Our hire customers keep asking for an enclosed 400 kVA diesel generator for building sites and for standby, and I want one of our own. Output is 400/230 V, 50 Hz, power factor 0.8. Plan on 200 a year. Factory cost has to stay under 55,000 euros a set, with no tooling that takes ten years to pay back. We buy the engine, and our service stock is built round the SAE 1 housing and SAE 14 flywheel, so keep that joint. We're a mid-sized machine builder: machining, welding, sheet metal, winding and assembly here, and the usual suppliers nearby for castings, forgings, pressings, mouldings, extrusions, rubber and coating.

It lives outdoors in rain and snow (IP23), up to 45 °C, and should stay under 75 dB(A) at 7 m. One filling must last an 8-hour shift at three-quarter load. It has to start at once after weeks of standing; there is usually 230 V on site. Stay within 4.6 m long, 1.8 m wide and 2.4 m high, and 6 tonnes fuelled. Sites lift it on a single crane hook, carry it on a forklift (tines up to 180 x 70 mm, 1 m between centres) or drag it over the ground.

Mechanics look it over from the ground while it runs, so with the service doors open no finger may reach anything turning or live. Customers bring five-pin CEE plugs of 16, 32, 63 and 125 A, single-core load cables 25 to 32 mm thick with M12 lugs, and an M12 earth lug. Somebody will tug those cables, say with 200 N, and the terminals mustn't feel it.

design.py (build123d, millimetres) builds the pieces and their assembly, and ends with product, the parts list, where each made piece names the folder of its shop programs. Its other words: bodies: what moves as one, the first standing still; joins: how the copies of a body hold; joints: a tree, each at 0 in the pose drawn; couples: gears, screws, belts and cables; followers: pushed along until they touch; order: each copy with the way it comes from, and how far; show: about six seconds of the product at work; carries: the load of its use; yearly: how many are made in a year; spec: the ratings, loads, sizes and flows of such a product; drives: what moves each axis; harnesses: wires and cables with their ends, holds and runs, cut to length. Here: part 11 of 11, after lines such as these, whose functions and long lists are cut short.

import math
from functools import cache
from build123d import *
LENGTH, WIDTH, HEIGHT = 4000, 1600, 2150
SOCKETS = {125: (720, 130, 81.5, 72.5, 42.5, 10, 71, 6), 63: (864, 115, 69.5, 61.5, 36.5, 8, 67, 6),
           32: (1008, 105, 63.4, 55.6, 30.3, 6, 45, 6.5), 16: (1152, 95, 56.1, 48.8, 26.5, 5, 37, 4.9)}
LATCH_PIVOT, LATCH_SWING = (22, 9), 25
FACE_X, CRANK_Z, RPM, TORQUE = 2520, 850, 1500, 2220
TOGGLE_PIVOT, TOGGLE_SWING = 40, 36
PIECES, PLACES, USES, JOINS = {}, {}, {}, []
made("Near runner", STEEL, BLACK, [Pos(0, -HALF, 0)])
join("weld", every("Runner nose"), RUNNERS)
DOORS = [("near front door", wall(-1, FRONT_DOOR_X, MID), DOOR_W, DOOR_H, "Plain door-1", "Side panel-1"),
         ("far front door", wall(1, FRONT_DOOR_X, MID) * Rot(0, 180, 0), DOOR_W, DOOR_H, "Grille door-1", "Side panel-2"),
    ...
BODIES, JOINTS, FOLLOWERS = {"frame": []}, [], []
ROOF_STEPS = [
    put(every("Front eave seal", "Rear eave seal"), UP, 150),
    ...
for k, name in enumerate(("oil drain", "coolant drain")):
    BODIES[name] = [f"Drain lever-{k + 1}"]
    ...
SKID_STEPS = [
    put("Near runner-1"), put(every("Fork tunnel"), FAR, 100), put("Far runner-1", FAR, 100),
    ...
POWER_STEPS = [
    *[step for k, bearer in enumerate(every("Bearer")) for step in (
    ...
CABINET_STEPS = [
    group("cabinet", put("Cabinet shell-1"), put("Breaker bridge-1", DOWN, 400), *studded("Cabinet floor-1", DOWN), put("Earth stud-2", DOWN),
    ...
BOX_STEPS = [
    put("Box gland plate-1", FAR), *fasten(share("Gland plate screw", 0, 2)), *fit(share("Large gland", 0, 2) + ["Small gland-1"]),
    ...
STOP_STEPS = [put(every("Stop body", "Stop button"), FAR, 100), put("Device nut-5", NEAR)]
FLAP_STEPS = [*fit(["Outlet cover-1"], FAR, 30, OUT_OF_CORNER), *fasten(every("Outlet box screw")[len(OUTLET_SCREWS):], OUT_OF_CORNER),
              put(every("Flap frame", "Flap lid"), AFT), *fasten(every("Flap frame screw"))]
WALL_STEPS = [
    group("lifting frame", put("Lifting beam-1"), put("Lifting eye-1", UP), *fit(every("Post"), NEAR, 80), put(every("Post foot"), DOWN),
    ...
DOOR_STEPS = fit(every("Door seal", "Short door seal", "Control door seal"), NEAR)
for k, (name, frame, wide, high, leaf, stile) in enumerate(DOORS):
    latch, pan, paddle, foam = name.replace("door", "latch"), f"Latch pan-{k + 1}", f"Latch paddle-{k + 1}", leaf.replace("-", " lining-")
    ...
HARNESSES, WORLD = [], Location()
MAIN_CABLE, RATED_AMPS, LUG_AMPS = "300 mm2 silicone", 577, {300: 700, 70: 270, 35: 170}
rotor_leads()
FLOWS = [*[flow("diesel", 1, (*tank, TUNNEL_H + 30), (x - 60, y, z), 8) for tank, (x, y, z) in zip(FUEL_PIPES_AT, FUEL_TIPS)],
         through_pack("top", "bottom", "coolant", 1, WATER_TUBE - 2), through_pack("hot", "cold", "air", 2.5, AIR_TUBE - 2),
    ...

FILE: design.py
product = {
    "name": "Enclosed 400 kVA diesel generator set",
    "yearly": 200,
    "pieces": PIECES,
    "bodies": BODIES,
    "joins": JOINS,
    "joints": JOINTS,
    "couples": [{"follows": "fan", "drive": "crankshaft", "between": ["Fan hub-1", "Crankshaft-1"], "belt": "Fan belt-1"},
                {"follows": "charging pulley", "drive": "crankshaft", "between": ["Charging pulley-1", "Crankshaft-1"], "belt": "Charging belt-1"}],
    "followers": FOLLOWERS,
    "carries": [{"on": ["Tank tub-1"], "newtons": 4800}],  # 580 L of diesel
    "drives": [{"joint": "crankshaft", "by": ["Engine block-1", "Crankshaft-1"], "rated": TORQUE, "peak": round(1.1 * TORQUE), "speed": 6 * RPM,
                "brake": False}],
    "harnesses": HARNESSES,
    "order": SKID_STEPS + POWER_STEPS + BOX_STEPS + CABINET_STEPS + WALL_STEPS + STOP_STEPS + FLAP_STEPS + ROOF_STEPS + DOOR_STEPS,
    "show": [{"move": {name.replace("door", "latch"): LATCH_SWING for name, *_ in DOORS}, "seconds": 0.4},
             {"move": {name: 120 for name, *_ in DOORS}, "seconds": 1.6},
             {"move": {"selector": 90}, "seconds": 0.3},
             {"move": {"crankshaft": 360, "rain cap": 60}, "seconds": 1},
             {"move": {"crankshaft": 600, "breaker": TOGGLE_SWING}, "seconds": 0.5, "steady": True},
             {"move": {"crankshaft": 1800}, "seconds": 2.5, "steady": True}],
    "spec": {"size": [4160, WIDTH, HEIGHT], "grams": 4550000,  # with oil and coolant, without fuel
             "volts": 400, "amps": RATED_AMPS, "hz": 50, "ka": 5, "watts_lost": 22000, "cooling": "radiator and fan", "ip": "IP23", "flows": FLOWS,
             "loads": [{"joint": "crankshaft", "newton_metres": TORQUE}],
             "mates": [["Adaptor-1", "SAE adaptor 1"], ["Coupling disc-1", "SAE disc 14"], ["Terminal bar-1", "bar end 40"],
                       ["Earth stud-1", "stud M12"],
                       ["Battery-1", "battery post +"], ["Battery-1", "battery post -"], ["Instrument door-1", "22 mm hole"],
                       ["Control rail-1", "DIN rail"],
                       ["Box gland plate-1", "gland hole M40"], *[[f"Socket {amps}-1", f"CEE {amps} 5 socket"] for amps in SOCKETS]]},
}
